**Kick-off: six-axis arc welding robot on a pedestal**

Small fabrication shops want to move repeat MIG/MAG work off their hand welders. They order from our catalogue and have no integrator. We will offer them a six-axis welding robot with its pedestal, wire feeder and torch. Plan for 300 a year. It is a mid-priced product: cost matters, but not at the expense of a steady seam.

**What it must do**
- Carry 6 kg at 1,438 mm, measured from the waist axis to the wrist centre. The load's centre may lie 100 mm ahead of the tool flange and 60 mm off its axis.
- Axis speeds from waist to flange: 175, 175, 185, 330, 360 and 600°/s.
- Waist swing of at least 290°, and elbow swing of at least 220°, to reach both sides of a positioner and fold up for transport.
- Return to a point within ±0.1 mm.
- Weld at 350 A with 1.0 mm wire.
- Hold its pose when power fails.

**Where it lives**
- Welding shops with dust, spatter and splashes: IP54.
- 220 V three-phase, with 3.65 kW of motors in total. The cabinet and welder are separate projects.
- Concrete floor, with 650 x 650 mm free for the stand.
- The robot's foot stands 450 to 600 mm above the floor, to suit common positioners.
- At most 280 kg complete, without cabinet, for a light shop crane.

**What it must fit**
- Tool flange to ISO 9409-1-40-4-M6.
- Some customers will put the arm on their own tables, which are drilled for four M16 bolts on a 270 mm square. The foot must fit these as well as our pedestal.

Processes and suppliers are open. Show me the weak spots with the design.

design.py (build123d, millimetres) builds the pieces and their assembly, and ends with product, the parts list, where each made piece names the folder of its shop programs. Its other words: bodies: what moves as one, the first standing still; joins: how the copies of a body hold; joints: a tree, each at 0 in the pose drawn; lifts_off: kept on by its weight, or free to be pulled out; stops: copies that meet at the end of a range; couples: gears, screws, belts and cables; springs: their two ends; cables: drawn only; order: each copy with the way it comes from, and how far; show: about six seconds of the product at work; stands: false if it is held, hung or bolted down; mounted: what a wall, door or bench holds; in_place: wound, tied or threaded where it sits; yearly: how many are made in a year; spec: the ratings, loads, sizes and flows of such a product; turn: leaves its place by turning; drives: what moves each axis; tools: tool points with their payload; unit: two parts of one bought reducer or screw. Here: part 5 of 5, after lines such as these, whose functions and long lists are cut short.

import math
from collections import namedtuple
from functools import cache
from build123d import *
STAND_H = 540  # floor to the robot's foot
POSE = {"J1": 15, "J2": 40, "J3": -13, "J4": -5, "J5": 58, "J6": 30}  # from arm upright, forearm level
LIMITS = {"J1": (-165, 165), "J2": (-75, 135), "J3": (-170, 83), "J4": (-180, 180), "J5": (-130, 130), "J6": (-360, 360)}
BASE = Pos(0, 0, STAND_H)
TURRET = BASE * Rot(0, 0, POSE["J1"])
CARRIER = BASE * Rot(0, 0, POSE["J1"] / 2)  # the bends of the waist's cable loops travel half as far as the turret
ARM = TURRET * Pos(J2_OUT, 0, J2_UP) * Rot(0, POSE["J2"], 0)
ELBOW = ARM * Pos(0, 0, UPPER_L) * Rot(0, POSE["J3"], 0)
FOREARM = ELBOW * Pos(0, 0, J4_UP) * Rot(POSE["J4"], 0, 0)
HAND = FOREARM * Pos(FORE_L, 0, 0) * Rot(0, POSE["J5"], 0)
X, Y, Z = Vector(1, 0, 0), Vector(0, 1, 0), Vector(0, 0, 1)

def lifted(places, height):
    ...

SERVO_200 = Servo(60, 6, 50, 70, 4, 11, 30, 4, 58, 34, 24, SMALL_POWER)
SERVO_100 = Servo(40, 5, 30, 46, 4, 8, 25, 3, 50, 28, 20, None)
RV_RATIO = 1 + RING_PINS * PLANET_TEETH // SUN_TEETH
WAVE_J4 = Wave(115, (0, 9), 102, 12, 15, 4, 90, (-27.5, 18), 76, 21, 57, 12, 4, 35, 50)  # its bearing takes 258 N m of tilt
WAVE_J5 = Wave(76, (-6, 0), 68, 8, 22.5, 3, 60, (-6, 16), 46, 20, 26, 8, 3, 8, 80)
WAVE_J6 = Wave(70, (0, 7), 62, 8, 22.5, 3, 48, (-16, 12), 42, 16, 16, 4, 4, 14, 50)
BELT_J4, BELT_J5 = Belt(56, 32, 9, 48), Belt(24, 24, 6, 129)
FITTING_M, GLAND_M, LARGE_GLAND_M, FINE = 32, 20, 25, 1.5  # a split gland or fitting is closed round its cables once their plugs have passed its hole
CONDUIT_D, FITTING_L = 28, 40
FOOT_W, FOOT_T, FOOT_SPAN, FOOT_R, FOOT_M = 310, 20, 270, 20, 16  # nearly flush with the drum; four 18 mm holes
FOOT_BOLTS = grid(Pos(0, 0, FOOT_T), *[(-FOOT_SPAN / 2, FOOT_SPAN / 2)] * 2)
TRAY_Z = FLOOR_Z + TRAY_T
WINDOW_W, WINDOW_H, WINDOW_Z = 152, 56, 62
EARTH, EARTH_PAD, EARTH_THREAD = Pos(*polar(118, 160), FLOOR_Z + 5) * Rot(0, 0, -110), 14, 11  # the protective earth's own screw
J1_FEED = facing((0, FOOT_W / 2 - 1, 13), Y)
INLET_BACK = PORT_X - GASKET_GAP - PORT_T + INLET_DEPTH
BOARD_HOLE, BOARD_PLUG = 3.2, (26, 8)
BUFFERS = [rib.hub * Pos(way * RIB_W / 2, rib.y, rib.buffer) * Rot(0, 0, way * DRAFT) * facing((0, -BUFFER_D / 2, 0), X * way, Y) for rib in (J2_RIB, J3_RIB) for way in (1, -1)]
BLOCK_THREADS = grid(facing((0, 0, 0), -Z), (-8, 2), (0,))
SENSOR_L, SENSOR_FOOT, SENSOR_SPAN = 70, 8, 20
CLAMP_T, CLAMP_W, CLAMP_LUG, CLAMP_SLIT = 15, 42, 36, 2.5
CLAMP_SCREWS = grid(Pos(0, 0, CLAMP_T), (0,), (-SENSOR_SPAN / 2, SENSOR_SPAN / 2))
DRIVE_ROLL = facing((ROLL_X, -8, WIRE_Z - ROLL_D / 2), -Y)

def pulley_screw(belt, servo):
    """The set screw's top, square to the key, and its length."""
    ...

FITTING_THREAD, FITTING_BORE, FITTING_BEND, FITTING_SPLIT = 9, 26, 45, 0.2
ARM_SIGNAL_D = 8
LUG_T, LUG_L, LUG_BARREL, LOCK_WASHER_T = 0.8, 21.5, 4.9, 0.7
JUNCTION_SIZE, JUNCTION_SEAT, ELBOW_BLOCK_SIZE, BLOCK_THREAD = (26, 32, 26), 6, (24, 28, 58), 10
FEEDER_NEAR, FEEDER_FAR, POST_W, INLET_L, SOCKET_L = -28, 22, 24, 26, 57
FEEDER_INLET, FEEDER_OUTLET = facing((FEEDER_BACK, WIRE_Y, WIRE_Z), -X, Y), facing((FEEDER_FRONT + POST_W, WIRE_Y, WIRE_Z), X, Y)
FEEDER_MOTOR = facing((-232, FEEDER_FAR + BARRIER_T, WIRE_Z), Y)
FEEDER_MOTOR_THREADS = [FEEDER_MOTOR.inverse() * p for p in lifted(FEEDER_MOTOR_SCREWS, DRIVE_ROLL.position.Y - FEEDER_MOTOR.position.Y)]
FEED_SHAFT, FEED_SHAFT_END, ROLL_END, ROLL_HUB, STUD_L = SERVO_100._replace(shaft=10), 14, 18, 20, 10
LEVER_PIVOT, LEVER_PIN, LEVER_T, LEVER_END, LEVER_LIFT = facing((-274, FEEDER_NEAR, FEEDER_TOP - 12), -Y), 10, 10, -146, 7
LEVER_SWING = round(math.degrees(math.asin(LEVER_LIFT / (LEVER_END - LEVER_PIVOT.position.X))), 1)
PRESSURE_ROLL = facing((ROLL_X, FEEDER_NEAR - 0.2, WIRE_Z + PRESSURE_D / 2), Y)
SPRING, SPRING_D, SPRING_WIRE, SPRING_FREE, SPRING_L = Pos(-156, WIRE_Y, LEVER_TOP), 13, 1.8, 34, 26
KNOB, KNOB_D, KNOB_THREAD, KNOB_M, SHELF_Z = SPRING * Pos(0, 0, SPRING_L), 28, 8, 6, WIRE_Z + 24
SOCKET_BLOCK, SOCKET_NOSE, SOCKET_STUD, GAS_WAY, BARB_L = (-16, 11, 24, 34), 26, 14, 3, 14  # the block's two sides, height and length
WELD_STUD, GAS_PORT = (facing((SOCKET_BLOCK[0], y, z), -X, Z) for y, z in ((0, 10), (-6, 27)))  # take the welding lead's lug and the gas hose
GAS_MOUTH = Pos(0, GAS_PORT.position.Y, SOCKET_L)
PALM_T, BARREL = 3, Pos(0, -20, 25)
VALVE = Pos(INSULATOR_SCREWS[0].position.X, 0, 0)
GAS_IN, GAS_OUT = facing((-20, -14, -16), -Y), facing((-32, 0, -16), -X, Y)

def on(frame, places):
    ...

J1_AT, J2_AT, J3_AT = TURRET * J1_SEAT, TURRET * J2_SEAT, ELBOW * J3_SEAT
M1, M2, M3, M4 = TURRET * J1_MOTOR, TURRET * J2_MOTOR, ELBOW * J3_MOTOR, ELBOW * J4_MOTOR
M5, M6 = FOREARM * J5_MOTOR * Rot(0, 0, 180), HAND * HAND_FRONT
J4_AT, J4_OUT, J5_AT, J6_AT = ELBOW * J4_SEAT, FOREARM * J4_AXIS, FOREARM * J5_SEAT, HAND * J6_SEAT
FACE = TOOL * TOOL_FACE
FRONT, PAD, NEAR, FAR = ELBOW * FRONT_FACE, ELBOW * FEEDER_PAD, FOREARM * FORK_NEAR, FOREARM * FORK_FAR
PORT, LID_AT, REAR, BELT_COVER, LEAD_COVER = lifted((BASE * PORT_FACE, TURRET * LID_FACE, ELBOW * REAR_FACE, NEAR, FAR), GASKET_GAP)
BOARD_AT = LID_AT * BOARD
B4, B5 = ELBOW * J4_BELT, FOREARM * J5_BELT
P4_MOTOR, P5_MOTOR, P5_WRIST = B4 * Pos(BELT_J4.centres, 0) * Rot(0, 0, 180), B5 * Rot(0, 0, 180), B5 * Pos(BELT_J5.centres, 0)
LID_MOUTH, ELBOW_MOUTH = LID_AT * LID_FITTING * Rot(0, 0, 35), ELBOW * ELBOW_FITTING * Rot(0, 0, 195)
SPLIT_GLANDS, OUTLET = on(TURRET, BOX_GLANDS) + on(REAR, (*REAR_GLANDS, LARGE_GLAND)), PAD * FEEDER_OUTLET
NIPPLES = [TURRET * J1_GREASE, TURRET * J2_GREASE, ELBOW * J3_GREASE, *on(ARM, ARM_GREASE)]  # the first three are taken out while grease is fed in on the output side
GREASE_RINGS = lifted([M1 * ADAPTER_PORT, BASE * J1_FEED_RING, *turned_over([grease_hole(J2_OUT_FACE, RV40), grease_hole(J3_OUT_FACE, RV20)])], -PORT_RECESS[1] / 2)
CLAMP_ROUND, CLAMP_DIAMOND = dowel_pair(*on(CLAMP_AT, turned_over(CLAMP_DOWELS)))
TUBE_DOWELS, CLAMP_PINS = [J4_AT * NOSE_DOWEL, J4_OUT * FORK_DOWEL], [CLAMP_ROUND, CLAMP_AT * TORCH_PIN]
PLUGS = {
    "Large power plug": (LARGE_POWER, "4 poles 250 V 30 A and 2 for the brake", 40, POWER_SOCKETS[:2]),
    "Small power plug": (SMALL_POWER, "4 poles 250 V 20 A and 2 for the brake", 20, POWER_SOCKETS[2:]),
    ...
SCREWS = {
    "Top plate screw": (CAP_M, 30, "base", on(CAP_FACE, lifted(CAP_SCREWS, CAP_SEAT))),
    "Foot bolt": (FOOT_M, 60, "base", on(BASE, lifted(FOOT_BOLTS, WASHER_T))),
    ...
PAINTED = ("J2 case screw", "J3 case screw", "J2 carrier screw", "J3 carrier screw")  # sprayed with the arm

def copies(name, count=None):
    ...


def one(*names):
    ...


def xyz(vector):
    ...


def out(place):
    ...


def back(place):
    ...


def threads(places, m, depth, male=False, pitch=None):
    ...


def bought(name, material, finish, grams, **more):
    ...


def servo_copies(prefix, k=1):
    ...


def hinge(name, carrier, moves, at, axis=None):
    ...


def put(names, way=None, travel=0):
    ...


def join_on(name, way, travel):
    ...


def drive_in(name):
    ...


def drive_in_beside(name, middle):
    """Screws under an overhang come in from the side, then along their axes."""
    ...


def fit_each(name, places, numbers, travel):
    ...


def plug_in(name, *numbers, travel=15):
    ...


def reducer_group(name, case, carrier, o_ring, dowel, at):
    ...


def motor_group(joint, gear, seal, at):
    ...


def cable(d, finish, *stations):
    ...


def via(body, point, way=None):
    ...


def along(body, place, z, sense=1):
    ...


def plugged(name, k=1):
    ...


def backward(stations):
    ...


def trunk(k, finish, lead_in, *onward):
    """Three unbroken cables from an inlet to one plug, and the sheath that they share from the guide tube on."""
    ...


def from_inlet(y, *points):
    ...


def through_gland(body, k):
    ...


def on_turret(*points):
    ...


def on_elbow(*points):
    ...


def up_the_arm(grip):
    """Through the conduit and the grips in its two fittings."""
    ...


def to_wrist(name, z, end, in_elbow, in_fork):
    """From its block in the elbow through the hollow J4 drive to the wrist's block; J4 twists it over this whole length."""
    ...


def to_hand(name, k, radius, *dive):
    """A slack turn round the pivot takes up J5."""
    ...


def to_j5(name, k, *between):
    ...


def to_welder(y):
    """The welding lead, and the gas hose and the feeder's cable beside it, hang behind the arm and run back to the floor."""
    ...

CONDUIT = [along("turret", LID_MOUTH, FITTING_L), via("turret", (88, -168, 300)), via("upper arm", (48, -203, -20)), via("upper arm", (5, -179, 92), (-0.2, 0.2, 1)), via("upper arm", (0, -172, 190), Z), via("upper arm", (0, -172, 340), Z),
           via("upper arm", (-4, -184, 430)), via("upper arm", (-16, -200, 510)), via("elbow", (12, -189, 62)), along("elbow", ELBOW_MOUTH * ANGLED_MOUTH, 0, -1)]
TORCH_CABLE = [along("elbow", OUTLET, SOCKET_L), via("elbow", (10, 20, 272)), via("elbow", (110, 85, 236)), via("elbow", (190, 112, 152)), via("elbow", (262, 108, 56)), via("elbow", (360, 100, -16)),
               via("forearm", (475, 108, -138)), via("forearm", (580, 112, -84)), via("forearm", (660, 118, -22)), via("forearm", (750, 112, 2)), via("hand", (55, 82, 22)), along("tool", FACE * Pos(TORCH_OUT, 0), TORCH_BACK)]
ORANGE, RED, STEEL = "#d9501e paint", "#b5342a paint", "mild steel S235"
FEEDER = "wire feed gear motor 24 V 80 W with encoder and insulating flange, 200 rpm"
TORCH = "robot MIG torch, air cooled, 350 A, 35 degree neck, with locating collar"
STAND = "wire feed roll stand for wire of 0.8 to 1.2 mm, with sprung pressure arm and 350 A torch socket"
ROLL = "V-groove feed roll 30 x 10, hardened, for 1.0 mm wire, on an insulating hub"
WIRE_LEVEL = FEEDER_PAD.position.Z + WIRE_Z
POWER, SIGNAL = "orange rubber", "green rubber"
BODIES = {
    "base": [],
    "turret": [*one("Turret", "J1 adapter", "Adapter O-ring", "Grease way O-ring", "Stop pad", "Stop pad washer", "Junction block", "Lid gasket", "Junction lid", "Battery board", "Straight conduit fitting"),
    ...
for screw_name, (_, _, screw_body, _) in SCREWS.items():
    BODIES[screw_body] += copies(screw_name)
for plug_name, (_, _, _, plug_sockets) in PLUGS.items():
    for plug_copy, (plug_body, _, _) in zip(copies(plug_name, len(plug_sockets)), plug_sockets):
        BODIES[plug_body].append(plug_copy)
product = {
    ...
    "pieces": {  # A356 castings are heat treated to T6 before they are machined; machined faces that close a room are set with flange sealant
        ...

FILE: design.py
        "Angled conduit fitting": bought("split conduit fitting M32 x 1.5 for 28 mm two-part conduit, 45 degrees, swivelling, with strain relief insert and face seal", "PA6", "black plastic", 36, threads=threads([Pos()], FITTING_M, FITTING_THREAD, True, FINE)),
        "Power inlet": bought("keyed heavy-duty bulkhead connector size 16 B, 400 V, 6 poles of 40 A, 8 of 16 A, 20 of 10 A and earth, crimped, IP65, with flange seal", "aluminium", "grey paint", 240),
        "Signal inlet": bought("keyed heavy-duty bulkhead connector size 6 B, 24 poles of 10 A, crimped, IP65, with flange seal", "aluminium", "grey paint", 140),
        "Junction block": bought("potted signal distribution block, 1 socket and 4 leads, 30 V 5 A", "PA6", "grey plastic", 40),
        "Elbow power block": bought("potted power distribution block, 2 sockets and 2 leads, 250 V 20 A", "PA6", "grey plastic", 55, threads=threads(BLOCK_THREADS, 4, BLOCK_THREAD)),
        "Elbow signal block": bought("potted signal distribution block, 2 sockets and 3 leads, 30 V 5 A", "PA6", "grey plastic", 55, threads=threads(BLOCK_THREADS, 4, BLOCK_THREAD)),
        "Wrist terminal block": bought("potted distribution block, low, 4 sockets and 2 leads, power and signal screened apart, 250 V 5 A", "PA6", "grey plastic", 30),
        **{name: bought(f"keyed plug with latch, size {plug.nose}, {rating}", "PA6", "black plastic", grams) for name, (plug, rating, grams, _) in PLUGS.items()},
        "Collision sensor": bought("torch collision sensor 24 V, ISO 9409-1-40-4-M6", "aluminium", "aluminium", 420, threads=threads(lifted(CLAMP_SCREWS, SENSOR_L - CLAMP_T), 5, 12)),
        "Torch body": bought(TORCH, "brass", "black plastic", 420),
        "Torch neck": bought(TORCH, "stainless steel", "stainless steel", 160),
        "Torch nozzle": bought(TORCH, "copper", "copper", 110),
        "Feeder frame": bought(STAND, "aluminium", "dark grey paint", 1200, threads=threads([FEEDER_INLET], 10, STUD_L + 2) + threads([KNOB * Pos(0, 0, KNOB_THREAD)], KNOB_M, SPRING_L, True)),
        "Feeder motor": bought(FEEDER, "steel", "black paint", 1300, threads=threads(FEEDER_MOTOR_THREADS, 5, 12)),
        "Feeder shaft": bought(FEEDER, "steel", "bright steel", 60, threads=threads([Pos(0, 0, FEED_SHAFT_END)], 5, 12)),
        "Motor barrier": bought(FEEDER, "phenolic laminate", "black plastic", 18),
        "Insulating bush": bought("insulating shoulder bush for M5, 8 x 32", "PA6", "black plastic", 1.2),
        "Feeder roll": bought(ROLL, "steel", "bright steel", 30),
        "Roll hub": bought(ROLL, "PA6-GF30", "black plastic", 6),
        "Pressure arm": bought(STAND, "aluminium", "aluminium", 90, threads=threads([PRESSURE_ROLL], 8, LEVER_T)),
        "Pressure roll": bought(STAND, "steel", "bright steel", 45, threads=threads([Pos()], 8, LEVER_T, True)),
        "Pressure spring": bought(f"compression spring, wire {SPRING_WIRE}, outer {SPRING_D}, free length {SPRING_FREE}, 6 active coils", "spring steel", "zinc steel", 5.5),
        "Pressure knob": bought("knurled adjusting knob 28 mm, M6 insert", "PA6", "black plastic", 16, threads=threads([Pos(0, 0, KNOB_THREAD)], KNOB_M, KNOB_THREAD)),
        "Wire inlet": bought("wire conduit quick coupling M10", "brass", "brass", 45, threads=threads([Pos()], 10, STUD_L, True)),
        "Torch socket": bought(STAND, "brass", "brass", 280, threads=threads([WELD_STUD], 8, SOCKET_STUD)),
        "Socket nut": bought(STAND, "PA6", "black plastic", 10),
        "Welding lug": bought("angled tube cable lug, 50 mm2, M8", "copper", "tin", 30),
        "Gas valve": bought("solenoid gas valve 24 V 6 W", "brass", "black plastic", 140),
        **{name: {"bought": f"ISO4762 M{m}x{length}", "finish": ORANGE if name in PAINTED else "blackened steel"} for name, (m, length, _, _) in SCREWS.items()},
    },
    "bodies": BODIES,
    "joins": [
        ["Column-1", "Floor plate-1", "weld"],  # MAG fillet welds all round
        ["Column cap-1", "Column-1", "weld"],
        *[[*one(a, b), "press"] for a, b in (
            ("J4 guide tube", "J4 shaft"), ("Large input seal-1", "J1 adapter"), ("Large input seal-2", "Turret"), ("J3 input seal", "Elbow housing"), ("V-ring", "Base"), ("J5 bearing outer ring", "Wrist fork"),
            ("Large dowel-1", "Large reducer carrier-1"), ("Large dowel-2", "Large reducer carrier-2"), ("J3 dowel", "J3 reducer carrier"), ("Flange dowel", "Tool flange"),
            ("J4 bearing outer ring", "Forearm tube"), ("Tube dowel-1", "Nose"), ("Tube dowel-2", "Wrist fork"), ("Wrist dowel-1", "J6 housing"), ("J6 diamond pin", "Tool flange"),
            ("Front plate dowel", "Elbow housing"), ("Front plate diamond pin", "Elbow housing"), ("Clamp diamond pin", "Torch clamp"))],
        *[[copy, f"{hole}-1", "press"] for name, count, hole in (
            ("Trunk grommet", 2, "Turret"), ("J1 guide tube", 4, "Turret"), ("Foot dowel", 2, "Top plate"), ("Cap dowel", 2, "Column cap"),
            ("J4 dowel", 1, "J4 shaft"), ("J5 dowel", 2, "Hand"), ("Clamp dowel", 2, "Torch clamp")) for copy in copies(name, count)],
        ["J5 bearing inner ring-1", "J5 pivot-1", "glue"],  # retaining compound, which lets go with heat
        ["J4 bearing inner ring-1", "J4 shaft-1", "glue"],
        *[[f"{name}-{k}", f"{piece}-1", "press"] for name, (*_, sockets) in PLUGS.items() for k, (*_, piece) in enumerate(sockets, 1)],  # pushed in and latched
        ["Torch clamp-1", "Torch body-1", "clamp"],
    ],
    "joints": [
        hinge("J1", "base", "turret", TURRET),
        hinge("J2", "turret", "upper arm", ARM, ARM.y_axis),
        hinge("J3", "upper arm", "elbow", ELBOW, ELBOW.y_axis),
        hinge("J4", "elbow", "forearm", J4_OUT),
        hinge("J5", "forearm", "hand", HAND, HAND.y_axis),
        hinge("J6", "hand", "tool", FACE),
        {**hinge("loop carrier", "base", "loop carrier", CARRIER * Pos(0, 0, TRAY_Z)), "range": [(limit - POSE["J1"]) / 2 for limit in LIMITS["J1"]], "lifts_off": True},
        hinge("J1 rotor", "turret", "J1 rotor", M1),
        hinge("J2 rotor", "turret", "J2 rotor", M2),
        hinge("J3 rotor", "elbow", "J3 rotor", M3),
        hinge("J4 input", "elbow", "J4 input", B4),
        hinge("J4 rotor", "elbow", "J4 rotor", P4_MOTOR),
        hinge("J5 input", "forearm", "J5 input", P5_WRIST),
        hinge("J5 rotor", "forearm", "J5 rotor", P5_MOTOR),
        hinge("J6 rotor", "hand", "J6 rotor", M6),
        hinge("feed", "elbow", "feed roll", PAD * DRIVE_ROLL, PAD.y_axis),
        {**hinge("pressure", "elbow", "pressure arm", PAD * LEVER_PIVOT), "range": [0, LEVER_SWING]},
    ],
    "stops": [{"joint": "pressure", "at": 0, "between": one("Pressure roll", "Feeder roll")}, {"joint": "pressure", "at": LEVER_SWING, "between": one("Pressure arm", "Pressure knob")}],
    "springs": [{"copy": "Pressure spring-1", "from": ["pressure arm", xyz((PAD * SPRING).position)], "to": ["elbow", xyz((PAD * KNOB).position)]}],
    "couples": [
        {"follows": "loop carrier", "drive": "J1", "ratio": 0.5, "cable": True},
        {"follows": "J1 rotor", "drive": "J1", "ratio": RV_RATIO, "between": ["Large input gear-1", "Large reducer carrier-1"], "unit": True},
        {"follows": "J2 rotor", "drive": "J2", "ratio": -RV_RATIO, "between": ["Large input gear-2", "Large reducer carrier-2"], "unit": True},
        {"follows": "J3 rotor", "drive": "J3", "ratio": RV_RATIO, "between": ["J3 input gear-1", "J3 reducer carrier-1"], "unit": True},
        {"follows": "J4 input", "drive": "J4", "ratio": -WAVE_J4.ratio, "between": ["J4 wave generator-1", "J4 flexspline-1"], "unit": True},
        {"follows": "J4 rotor", "drive": "J4 input", "between": ["J4 motor pulley-1", "J4 input pulley-1"], "belt": "J4 belt-1"},
        {"follows": "J5 input", "drive": "J5", "ratio": WAVE_J5.ratio, "between": ["J5 wave generator-1", "J5 flexspline-1"], "unit": True},
        {"follows": "J5 rotor", "drive": "J5 input", "between": ["J5 motor pulley-1", "J5 pulley-1"], "belt": "J5 belt-1"},
        {"follows": "J6 rotor", "drive": "J6", "ratio": -WAVE_J6.ratio, "between": ["J6 wave generator-1", "J6 flexspline-1"], "unit": True},
    ],
    # Each rating is the lesser of the reducer's and of motor x ratio x efficiency (0.8 cycloidal, 0.7 strain wave).
    "drives": [
        {"joint": "J1", "by": one("J1 stator", "J1 rotor"), "rated": 308, "peak": 920, "speed": 175, "brake": True},
        {"joint": "J2", "by": one("J2 stator", "J2 rotor"), "rated": 412, "peak": 1029, "speed": 175, "brake": True},
        {"joint": "J3", "by": one("J3 stator", "J3 rotor"), "rated": 167, "peak": 412, "speed": 185, "brake": True},
        {"joint": "J4", "by": one("J4 stator", "J4 rotor"), "rated": 39, "peak": 98, "speed": 330, "brake": True},
        {"joint": "J5", "by": ["Wrist stator-1", "Wrist rotor-1"], "rated": 17, "peak": 43, "speed": 360, "brake": True},
        {"joint": "J6", "by": ["Wrist stator-2", "Wrist rotor-2"], "rated": 7, "peak": 23, "speed": 600, "brake": True},
        {"joint": "feed", "by": one("Feeder motor", "Feeder shaft"), "rated": 3, "peak": 6, "speed": 1200},
    ],
    "tools": [{"on": "Tool flange-1", "at": xyz(FACE.position), "payload_kg": 6}],
    # Rails from the cabinet, whose two-channel stop circuit removes the drives' torque, drops the brakes and stops the welder:
    #   220 V three-phase from six servo drives, peak 20, 28, 14, 5, 3 and 3 A for J1 to J6, and 24 V 3.5 A from six brake outputs: power inlet, orange cables with thin ETFE cores.
    #     J1 and J2 each have a trunk of two cables of 2 x 1.5 and one of 2 x 0.5 mm2, from 40 A poles straight to a 30 A plug.
    #     The arm's trunk, of 4 x 1, 9 x 0.34 and 5 x 0.25 mm2, runs from 16 A and 10 A poles up the conduit to the elbow's power block,
    #     which feeds J3, J4 and, by a lead to the wrist's block, J5 and J6. J3's two leads run outside the elbow, in black jackets.
    #   5 V 1 A and a data pair for each of six encoders, which also report the motors' heat, and 24 V 1 A for an output to the gas valve (0.25 A) and an input from the collision sensor:
    #     signal inlet, green screened cables. The junction block feeds J1, J2 and, up the conduit, the elbow's signal block; that feeds J3, J4, the wrist's block
    #     and the gas valve's lead, which loops on, in the torch cable's sleeve, to the collision sensor.
    #   3.6 V from the battery board keeps the encoders' counts, by the junction block.
    #   The cabinet's breaker and fuses protect every rail. Earth comes by the power inlet to its own screw in the base, and by each power lead to its motor and link.
    # Rails from the welder, by outside leads:
    #   24 V 10 A from its feed driver to the feeder's motor, which takes 7.5 A at its peak: 2 x 1.5 mm2, and two screened pairs for that motor's encoder, to a 13 A plug.
    #   Welding current, 350 A, to the lug on the torch socket; it returns through the work.
    # The waist's twelve cables are laid in their loops as the turret is lowered, and their contacts are then pushed into the inlets.
    # The conduit is of two slit halves, which are closed round its cables once these are plugged.
    "cables": [
        *trunk(0, POWER, from_inlet(24, (-129, 23, 54), (-105, 32, 37)), *on_turret((-33, 106, 253), (-32, 120, 356)), plugged("Large power plug", 2)),
        *trunk(1, POWER, from_inlet(42, (-136, 43, 55), (-118, 52, 35)), *on_turret((-57, 97, 237), (-37, 120, 268), (-12, 114, 290)), plugged("Large power plug", 1)),
        *trunk(2, POWER, from_inlet(-6, (-128, -14, 53), (-105, -38, 33)), *on_turret((-113, -26, 230), (-125, -54, 241), (-134, -97, 228), (-112, -125, 218), (-45, -138, 209)),
               *up_the_arm(0), *on_elbow((87, -34, 140)), plugged("Arm power plug")),
        *trunk(3, SIGNAL, from_inlet(-46, (-139, -46, 56), (-119, -51, 36)), *on_turret((-113, 0, 232), (-117, -24, 249), (-114, -55, 248), (-97, -79, 234)), plugged("Trunk signal plug", 1)),
        cable(3.5, "green and yellow plastic", via("base", (INLET_BACK, 6, WINDOW_Z - 12), X), via("base", (-134, 4, 41), (1, 0, -0.5)), along("base", BASE * EARTH * Pos(LUG_L, 0, 2) * Rot(0, 90, 0), 0, -1)),  # protective earth
        cable(6, SIGNAL, via("turret", (-48, -79, 209), -X), *on_turret((-81, -70, 211), (-95, -36, 216)), *through_gland("turret", 0), *on_turret((-69, 96, 246), (-42, 102, 283), (-15, 93, 314)), plugged("Encoder plug", 1)),
        cable(6, SIGNAL, via("turret", (-48, -92, 209), -X), *on_turret((-86, -75, 210), (-113, -36, 214)), *through_gland("turret", 1), *on_turret((-95, 110, 248), (-53, 150, 290), (3, 162, 370)), plugged("Encoder plug", 2)),
        cable(3, "red rubber", along("turret", BOARD_AT * Pos(*BOARD_PLUG), 9), via("turret", (-44, -99, 234), Y)),
        cable(CONDUIT_D, "black plastic", *CONDUIT),
        cable(ARM_SIGNAL_D, SIGNAL, via("turret", (-43, -99, 210), -Y), *on_turret((-36, -118, 209), (-16, -130, 209)), *up_the_arm(1), *on_elbow((94, -40, 124), (72, -28, 114), (46, -24, 96)), plugged("Trunk signal plug", 2)),
        cable(9, "black rubber", via("elbow", (6, -24, 134), -X), *on_elbow((-30, -23, 128)), *through_gland("elbow", 4), *on_elbow((-130, 5, 152), (-134, 51, 111), (-115, 91, 36)), plugged("Small power plug", 1)),
        cable(6, "black rubber", via("elbow", (-24, 5, 80), -X), *on_elbow((-39, 10, 80)), *through_gland("elbow", 2), *on_elbow((-152, 58, 96), (-137, 91, 60)), plugged("Encoder plug", 3)),
        cable(6, POWER, via("elbow", (30, 2, 150), X), *on_elbow((56, -3, 145), (68, -19, 132), (59, -35, 118), (36, -39, 112), (15, -30, 113)), plugged("Small power plug", 2)),
        cable(5, SIGNAL, via("elbow", (0, -42, 80), X), *on_elbow((26, -44, 83), (39, -45, 102), (28, -44, 122), (2, -36, 124), (-17, -20, 118)), plugged("Encoder plug", 4)),
        cable(7, POWER, *to_wrist("Wrist power plug", 4, 22, [(-36, -5, 137), (-49, -16, 124), (-46, -33, 112), (-29, -43, 106), (-1, -40, 107), (31, -25, 103)],
                                  [(576, 13, 22), (613, 22, 25), (642, 36, 25), (671, 52, 24)])),
        cable(6, SIGNAL, *to_wrist("Wrist signal plug", -4, 12, [(-60, -17, 97), (-61, -5, 117), (-42, 0, 130), (-3, -11, 127), (49, -4, 109)],
                                   [(568, 16, 13), (611, 28, 19), (636, 40, 21), (661, 54, 20)])),
        cable(4, POWER, *to_j5("Micro power plug", -1, (628, 23, -12), (638, 41, -19), (659, 53, -22))),
        cable(3.5, SIGNAL, *to_j5("Micro encoder plug", 1, (627, 24, 0), (631, 54, -6), (653, 65, -10))),
        cable(4, POWER, *to_hand("Micro power plug", 1, 31, (32, 63, 10), (26, 67, -11), (8, 65, -17), (-6, 52, -7), (-8, 39, -3), (-1, 27, -2))),
        cable(3.5, SIGNAL, *to_hand("Micro encoder plug", -1, 26, (23, 64, 13), (20, 67, -3), (5, 62, -9), (-7, 49, 0), (-5, 31, 3))),
        cable(6, "black rubber", via("elbow", (-24, -6, 82), -X), *on_elbow((-56, 0, 82)), *through_gland("elbow", 3),
              *on_elbow((-154, 2, 90), (-148, 0, 30), (-180, 10, -58), (-280, 10, -53), (-353, 20, 8), (-345, 30, 95), (-300, 46, 155), (-246, 51, 166)), via("elbow", (-226, 24, 166), -Y)),
        cable(8, "black rubber", *backward([plugged("Feeder plug")]), *on_elbow((-185, 154, 234), (-181, 140, 185), (-157, -15, 36)), *to_welder(28)),
        cable(24, "black rubber", *TORCH_CABLE),
        cable(4, "black rubber", via("elbow", (-216, 24, 166), Y), *on_elbow((-196, 62, 174), (-135, 70, 206), (-75, 36, 254)), *TORCH_CABLE[1:-1], via("tool", (14, 40, 0)), along("tool", FACE * Pos(22, 0, 40) * Rot(0, 90, 0), 0, -1)),
        cable(12, "black rubber", along("elbow", OUTLET * WELD_STUD * BARREL, 0), via("elbow", (-116, -88, 200), -Z), via("elbow", (-118, -74, 140)), *to_welder(0)),
        cable(7, "black rubber", along("elbow", PAD * VALVE * GAS_IN, BARB_L), via("elbow", (-190, -52, 150)), via("elbow", (-130, -62, 96)), *to_welder(14)),
        cable(10, "black rubber", along("elbow", PAD * FEEDER_INLET, INLET_L), via("elbow", (-335, 0, WIRE_LEVEL - 4)), via("elbow", (-425, 0, 186)), via("elbow", (-432, 0, 106)), via("elbow", (-378, 0, 8)), via("elbow", (-258, 10, -142)),
              via("turret", (160, 28, 715)), via("turret", (165, 130, 580)), via("turret", (170, 235, 400)), via("turret", (150, 228, 120)), via("base", (100, 238, -120)), via("base", (110, 262, -420)), via("base", (190, 310, 25 - STAND_H), X)),
        cable(7, "#e8e0b0 plastic", along("elbow", PAD * VALVE * GAS_OUT, BARB_L), via("elbow", (-303, -8, 132)), via("elbow", (-268, -28, 101)), via("elbow", (-150, -52, 146)), via("elbow", (-100, -66, 222)), along("elbow", OUTLET * GAS_PORT, BARB_L, -1)),
    ],
    "order": [
        put(["Floor plate"]), put(["Column"], [0, 0, 1], 30), put(["Column cap"], [0, 0, 1], 30), put(copies("Anchor", 4), [0, 0, 1], 40),
        put(copies("Cap dowel", 2), [0, 0, 1], 20), put(["Top plate"], [0, 0, 1], 30), drive_in("Top plate screw"), put(copies("Foot dowel", 2), [0, 0, 1], 20),
        reducer_group("J1 reducer", "Large reducer case-1", "Large reducer carrier-1", "Large O-ring-1", "Large dowel-1", J1_AT),
        {"group": "adapter", "steps": [put(["J1 adapter"]), put(["Large input seal-1"], back(M1), 20), {"put": one("Adapter O-ring"), "in_place": "opened"}, put(["Grease way O-ring"], back(M1), 5)]},
        {"group": "turret", "steps": [
            put(["Turret"]), put(copies("J1 guide tube", 4), out(J1_AT), 100), put(copies("Gland", 2), [0, 0, 1], 15),
            join_on("adapter", out(J1_AT), 100), put(copies("Adapter screw seal", 4), out(J1_AT), 15), drive_in("Adapter screw"),
            join_on("J1 reducer", out(J1_AT), 40), drive_in("J1 case screw"), put(["Stop pad"], out(J1_AT), 40), put(["Stop pad washer"], out(J1_AT), 5), drive_in("Stop pad screw")]},
        {"group": "connectors", "steps": [put(["Connector plate"]), put(["Power inlet", "Signal inlet"], out(PORT), 25), drive_in("Inlet screw")]},
        # The trunks go down the glands and guide tubes with their bare contacts first, and are laid round the carrier as the turret is lowered.
        {"group": "waist", "steps": [
            put(["Base"]), put(["Earth lug"], [0, 0, 1], 10), put(["Toothed lock washer"], [0, 0, 1], 10), drive_in("Earth screw"),
            put(["Cable tray"], [0, 0, 1], 140), put(copies("Cable saddle", 2), [0, 0, 1], 140), drive_in("Saddle screw"),
            {**put(["Loop carrier"], [0, 0, 1], 140), "turn": {"at": xyz(BASE.position), "axis": [0, 0, 1], "angle": -POSE["J1"] / 2}},
            put(["J1 feed nipple"], out(J1_FEED), 12), put(["Grease way O-ring-2"], [0, 0, 1], 10), put(["V-ring"], [0, 0, 1], 10),
            join_on("turret", [0, 0, 1], 130), drive_in("J1 carrier screw"),
            put(["Connector gasket"], out(PORT), 10), join_on("connectors", out(PORT), 30), drive_in("Connector plate screw")]},
        join_on("waist", [0, 0, 1], 30), *[{"put": [f"Foot washer-{k}"], "path": [[0, 0, 10], [p.position.X, p.position.Y, 0]]} for k, p in enumerate(FOOT_BOLTS, 1)],
        *drive_in_beside("Foot bolt", BASE), put(copies("Foot nut", 4), [0, 0, -1], 25),
        *fit_each("Grease nipple", NIPPLES, (1, 2), 12),
        motor_group("J1", "Large input gear-1", "Large gear screw seal-1", M1), join_on("J1 motor", back(M1), 420), drive_in("J1 motor screw"),
        reducer_group("J2 reducer", "Large reducer case-2", "Large reducer carrier-2", "Large O-ring-2", "Large dowel-2", J2_AT), join_on("J2 reducer", out(J2_AT), 110), drive_in("J2 case screw"),
        put(["Large input seal-2"], back(M2), 30), motor_group("J2", "Large input gear-2", "Large gear screw seal-2", M2), join_on("J2 motor", back(M2), 90), drive_in("J2 motor screw"),
        *fit_each("Split gland", SPLIT_GLANDS, (1, 2), 15), *plug_in("Large power plug", 1, 2), *plug_in("Encoder plug", 1, 2),
        *[{"put": [grommet], "path": [[0, 0, 12], xyz(LID_AT.z_axis.direction * 140)]} for grommet in copies("Trunk grommet", 2)[::-1]], put(["Junction block"], out(LID_AT), 60), drive_in("Junction screw"),
        {"put": one("Trunk signal plug"), "path": [xyz(TURRET.x_axis.direction * -10), xyz(LID_AT.z_axis.direction * 50)]}, put(["Lid gasket"], out(LID_AT), 10),
        {"group": "lid", "steps": [put(["Junction lid"]), put(["Battery board"], out(BOARD_AT), 40), drive_in("Board screw")]},
        # The arm's power plug, and then its signal plug, pass the bare hole in the lid, later the tunnel and the hole in the elbow.
        join_on("lid", out(LID_AT), 50), drive_in("Lid screw"), put(["Straight conduit fitting"], out(LID_MOUTH), 15),
        {"group": "upper arm", "steps": [
            put(["Upper arm"]), *fit_each("Buffer", on(ARM, BUFFERS), (1, 2, 3, 4), 20), *fit_each("Grease nipple", NIPPLES, (4, 5), 40), *fit_each("Grease way O-ring", GREASE_RINGS, (3, 4), 10)]},
        join_on("upper arm", out(J2_AT), 80), put(["J2 pressure disc"], out(J2_AT), 30), drive_in("J2 carrier screw"),
        reducer_group("J3 reducer", "J3 reducer case", "J3 reducer carrier", "J3 O-ring", "J3 dowel", J3_AT), motor_group("J3", "J3 input gear", "J3 gear screw seal", M3),
        {"group": "J4 motor", "steps": [
            put(["J4 motor plate"]), put(servo_copies("J4"), back(M4), 40), drive_in("J4 motor screw"), put(["J4 motor pulley"], out(M4), 25),
            put(["J4 set screw"], out(P4_MOTOR * pulley_screw(BELT_J4, SERVO_200)[0]), 20)]},
        {"group": "shaft", "steps": [put(["J4 shaft"]), put(["J4 guide tube"], back(J4_AT), 25), put(["J4 dowel"], out(J4_AT), 15)]},
        {"group": "J4 reducer", "steps": [put(["J4 reducer case", "J4 flexspline", "J4 wave generator"]), join_on("shaft", out(J4_AT), 90), *drive_in_beside("J4 output screw", J4_OUT)]},
        {"group": "tube", "steps": [put(["Forearm tube"]), put(["J4 bearing outer ring", "J4 bearing inner ring"], out(J4_AT), 25)]},
        {"group": "J4 drive", "steps": [
            put(["Front plate"]), join_on("J4 reducer", out(J4_AT), 65), put(["Nose"], out(J4_AT), 265), put(copies("Nose screw"), out(J4_AT), 90), put(["Tube dowel-1"], out(J4_AT), 15),
            join_on("tube", out(J4_AT), 210), *drive_in_beside("Tube screw", J4_AT), put(["J4 flange"], out(J4_AT), 15), drive_in("J4 flange screw"),
            put(["J4 input pulley"], back(J4_AT), 30), drive_in("J4 pulley screw"),
            put(copies("Spacer", 4), back(J4_AT), 15), join_on("J4 motor", back(J4_AT), 40), {"put": ["J4 belt-1"], "in_place": "wound"}, drive_in("J4 plate screw"),
            put(["J4 belt guard"], back(J4_AT), 160), drive_in("Guard screw"), *plug_in("Small power plug", 2), *plug_in("Encoder plug", 4)]},
        {"group": "elbow", "steps": [
            put(["Elbow housing"]), join_on("J3 reducer", out(J3_AT), 50), drive_in("J3 case screw"), put(["J3 input seal"], back(M3), 110), join_on("J3 motor", back(M3), 150), drive_in("J3 motor screw"),
            *fit_each("Grease nipple", NIPPLES, (3,), 12), put(["Elbow power block", "Elbow signal block"], back(J4_AT), 110), drive_in("Block screw"), put(["Front plate dowel", "Front plate diamond pin"], out(J4_AT), 20)]},
        join_on("elbow", back(J3_AT), 60), put(["J3 pressure disc"], out(J3_AT), 60), drive_in("J3 carrier screw"),
        # The trunks are plugged in through the open front; the J4 motor's leads reach out of it, and are plugged as the drive is offered up.
        *plug_in("Arm power plug", 1, travel=110), *plug_in("Trunk signal plug", 2, travel=140), put(["Angled conduit fitting"], out(ELBOW_MOUTH), 20),
        join_on("J4 drive", out(J4_AT), 180), drive_in("Front plate screw"),
        {"group": "J5 motor", "steps": [
            put(["J5 motor plate"]), put(servo_copies("Wrist"), back(M5), 35), drive_in("J5 motor screw"), put(["J5 motor pulley-1"], out(M5), 15), put(["J5 set screw-1"], out(P5_MOTOR * pulley_screw(BELT_J5, SERVO_100)[0]), 12)]},
        {"group": "J6 drive", "steps": [
            put(["J6 housing"]), put(servo_copies("Wrist", 2), back(M6), 35), drive_in("J6 motor screw"), put(["J6 reducer case", "J6 flexspline", "J6 wave generator"], out(M6), 30),
            put(copies("J6 end screw"), out(M6), 35), put(["Wrist dowel-1"], back(M6), 15)]},
        # These pins are pressed in on the bench, so that no press force passes a reducer's bearing; the hand enters the fork a little off centre, for its pins to pass.
        {"group": "hand", "steps": [put(["Hand"]), put(copies("J5 dowel", 2), out(NEAR), 15)]},
        {"group": "tool flange", "steps": [put(["Tool flange"]), put(["Flange dowel"], out(FACE), 15), put(["J6 diamond pin"], back(FACE), 15)]},
        {"group": "wrist", "steps": [
            put(["Wrist fork"]), put(["Tube dowel-2"], back(J4_AT), 15), {"put": ["@hand"], "path": [out(FAR), xyz(FOREARM.x_axis.direction * 120)]},
            put(["J5 reducer case", "J5 flexspline", "J5 wave generator"], out(NEAR), 35), drive_in("J5 case screw"),
            put(["J5 pressure disc"], out(FAR), 90), put(copies("J5 output screw"), out(FAR), 90), put(["J5 bearing outer ring", "J5 bearing inner ring"], out(FAR), 15), put(["J5 pivot"], out(FAR), 30), drive_in("Pivot screw"),
            join_on("J6 drive", out(M6), 115), drive_in("J6 case screw"), join_on("tool flange", out(FACE), 10), drive_in("Flange screw"),
            put(["J5 pulley-1"], out(NEAR), 15), put(["J5 set screw-2"], out(P5_WRIST * pulley_screw(BELT_J5, SERVO_100)[0]), 12),
            join_on("J5 motor", out(NEAR), 120), {"put": ["J5 belt-1"], "in_place": "wound"}, drive_in("J5 plate screw"),
            put(["Wrist gasket-1"], out(NEAR), 30), put(["Wrist cover-1"], out(NEAR), 30), drive_in("Belt cover screw"),
            put(["Wrist terminal block"], out(FAR), 15), drive_in("Wrist block screw"), *plug_in("Micro power plug", 1, 2, travel=8), *plug_in("Micro encoder plug", 1, 2, travel=8),
            put(["Wrist gasket-2"], out(FAR), 30), put(["Wrist cover-2"], out(FAR), 30), drive_in("Lead cover screw"),
            put(["Sleeve"], back(J4_AT), 215), drive_in("Sleeve screw")]},
        join_on("wrist", out(J4_AT), 15), *drive_in_beside("Fork screw", J4_OUT), *plug_in("Wrist power plug", 1, travel=70), *plug_in("Wrist signal plug", 1, travel=70),
        put(["Rear gasket"], out(REAR), 30), put(["Rear cover"], out(REAR), 30), drive_in("Rear cover screw"),

        *fit_each("Split gland", SPLIT_GLANDS, (3, 4), 15), put(["Large split gland"], out(REAR), 15), *plug_in("Small power plug", 1), *plug_in("Encoder plug", 3),
        {"group": "feeder", "steps": [
            put(["Feeder bracket"]), put(["Insulator"], out(PAD), 10), drive_in("Insulator screw"), put(["Gas valve"], back(PAD), 35), drive_in("Valve screw"),
            put(["Feeder frame", "Pressure arm", "Pressure roll", "Torch socket", "Socket nut"], out(PAD), 10), drive_in("Feeder screw"),
            put(["Feeder motor", "Feeder shaft", "Motor barrier"], out(PAD * FEEDER_MOTOR), 60), put(copies("Insulating bush", 2), out(PAD * DRIVE_ROLL), 70), drive_in("Feed motor screw"),
            put(["Feeder roll", "Roll hub"], out(PAD * DRIVE_ROLL), 35), drive_in("Roll screw"), put(["Pressure spring"], out(PAD), 40), put(["Pressure knob"], out(PAD), 30),
            put(["Wire inlet"], out(PAD * FEEDER_INLET), 20), put(["Welding lug"], out(OUTLET * WELD_STUD), 20), drive_in("Welding lug screw")]},
        join_on("feeder", out(PAD), 40), drive_in("Bracket screw"), *plug_in("Feeder plug", 1),
        put(["Collision sensor"], out(FACE), 15), drive_in("Sensor screw"),
        {"group": "clamp", "steps": [put(["Torch clamp"]), *fit_each("Clamp dowel", CLAMP_PINS, (1, 2), 15), put(["Clamp diamond pin"], out(CLAMP_DIAMOND), 15)]}, join_on("clamp", out(FACE), 10), drive_in("Clamp screw"),
        put(["Torch body", "Torch neck", "Torch nozzle"], out(FACE), 75), drive_in("Pinch screw"),
    ],
    "show": [
        {"move": {"J1": -14, "J2": -4, "J3": 6, "J5": -2, "J6": -14, "feed": 720}, "seconds": 1.6, "steady": True},
        {"move": {"J1": -45, "J2": -32, "J3": 12, "J4": 95, "J5": -45, "J6": -190}, "seconds": 1.3},
        {"move": {"J1": -60, "J2": -8, "J3": 20, "J4": -90, "J5": 12, "J6": 175}, "seconds": 1.3},
        {"move": {"J1": -42, "J2": -2, "J3": 10, "J4": -70, "J5": 0, "J6": 150, "feed": 1440}, "seconds": 1.2, "steady": True},
        {"move": {"J1": 0, "J2": 0, "J3": 0, "J4": 0, "J5": 0, "J6": 0}, "seconds": 1.1},
    ],
    "stands": False,
    "mounted": ["Floor plate-1", *copies("Anchor", 4)],
    "spec": {"grams": 247000, "volts": 220, "watts": 3650, "ip": 54, "mates": [["Base-1", f"holes {FOOT_SPAN}"], ["Tool flange-1", "PCD 40"]],
             "flows": [{"of": "gas", "bar": 3, "in": xyz(along("elbow", PAD * VALVE * GAS_IN, BARB_L - 2)[1]), "out": xyz(along("elbow", PAD * VALVE * GAS_OUT, BARB_L - 2)[1]), "bore": 2},
                       {"of": "gas", "bar": 3, "in": xyz(along("elbow", OUTLET * GAS_PORT, BARB_L - 2)[1]), "out": xyz(along("elbow", OUTLET * GAS_MOUTH, -2)[1]), "bore": 2}]},
}
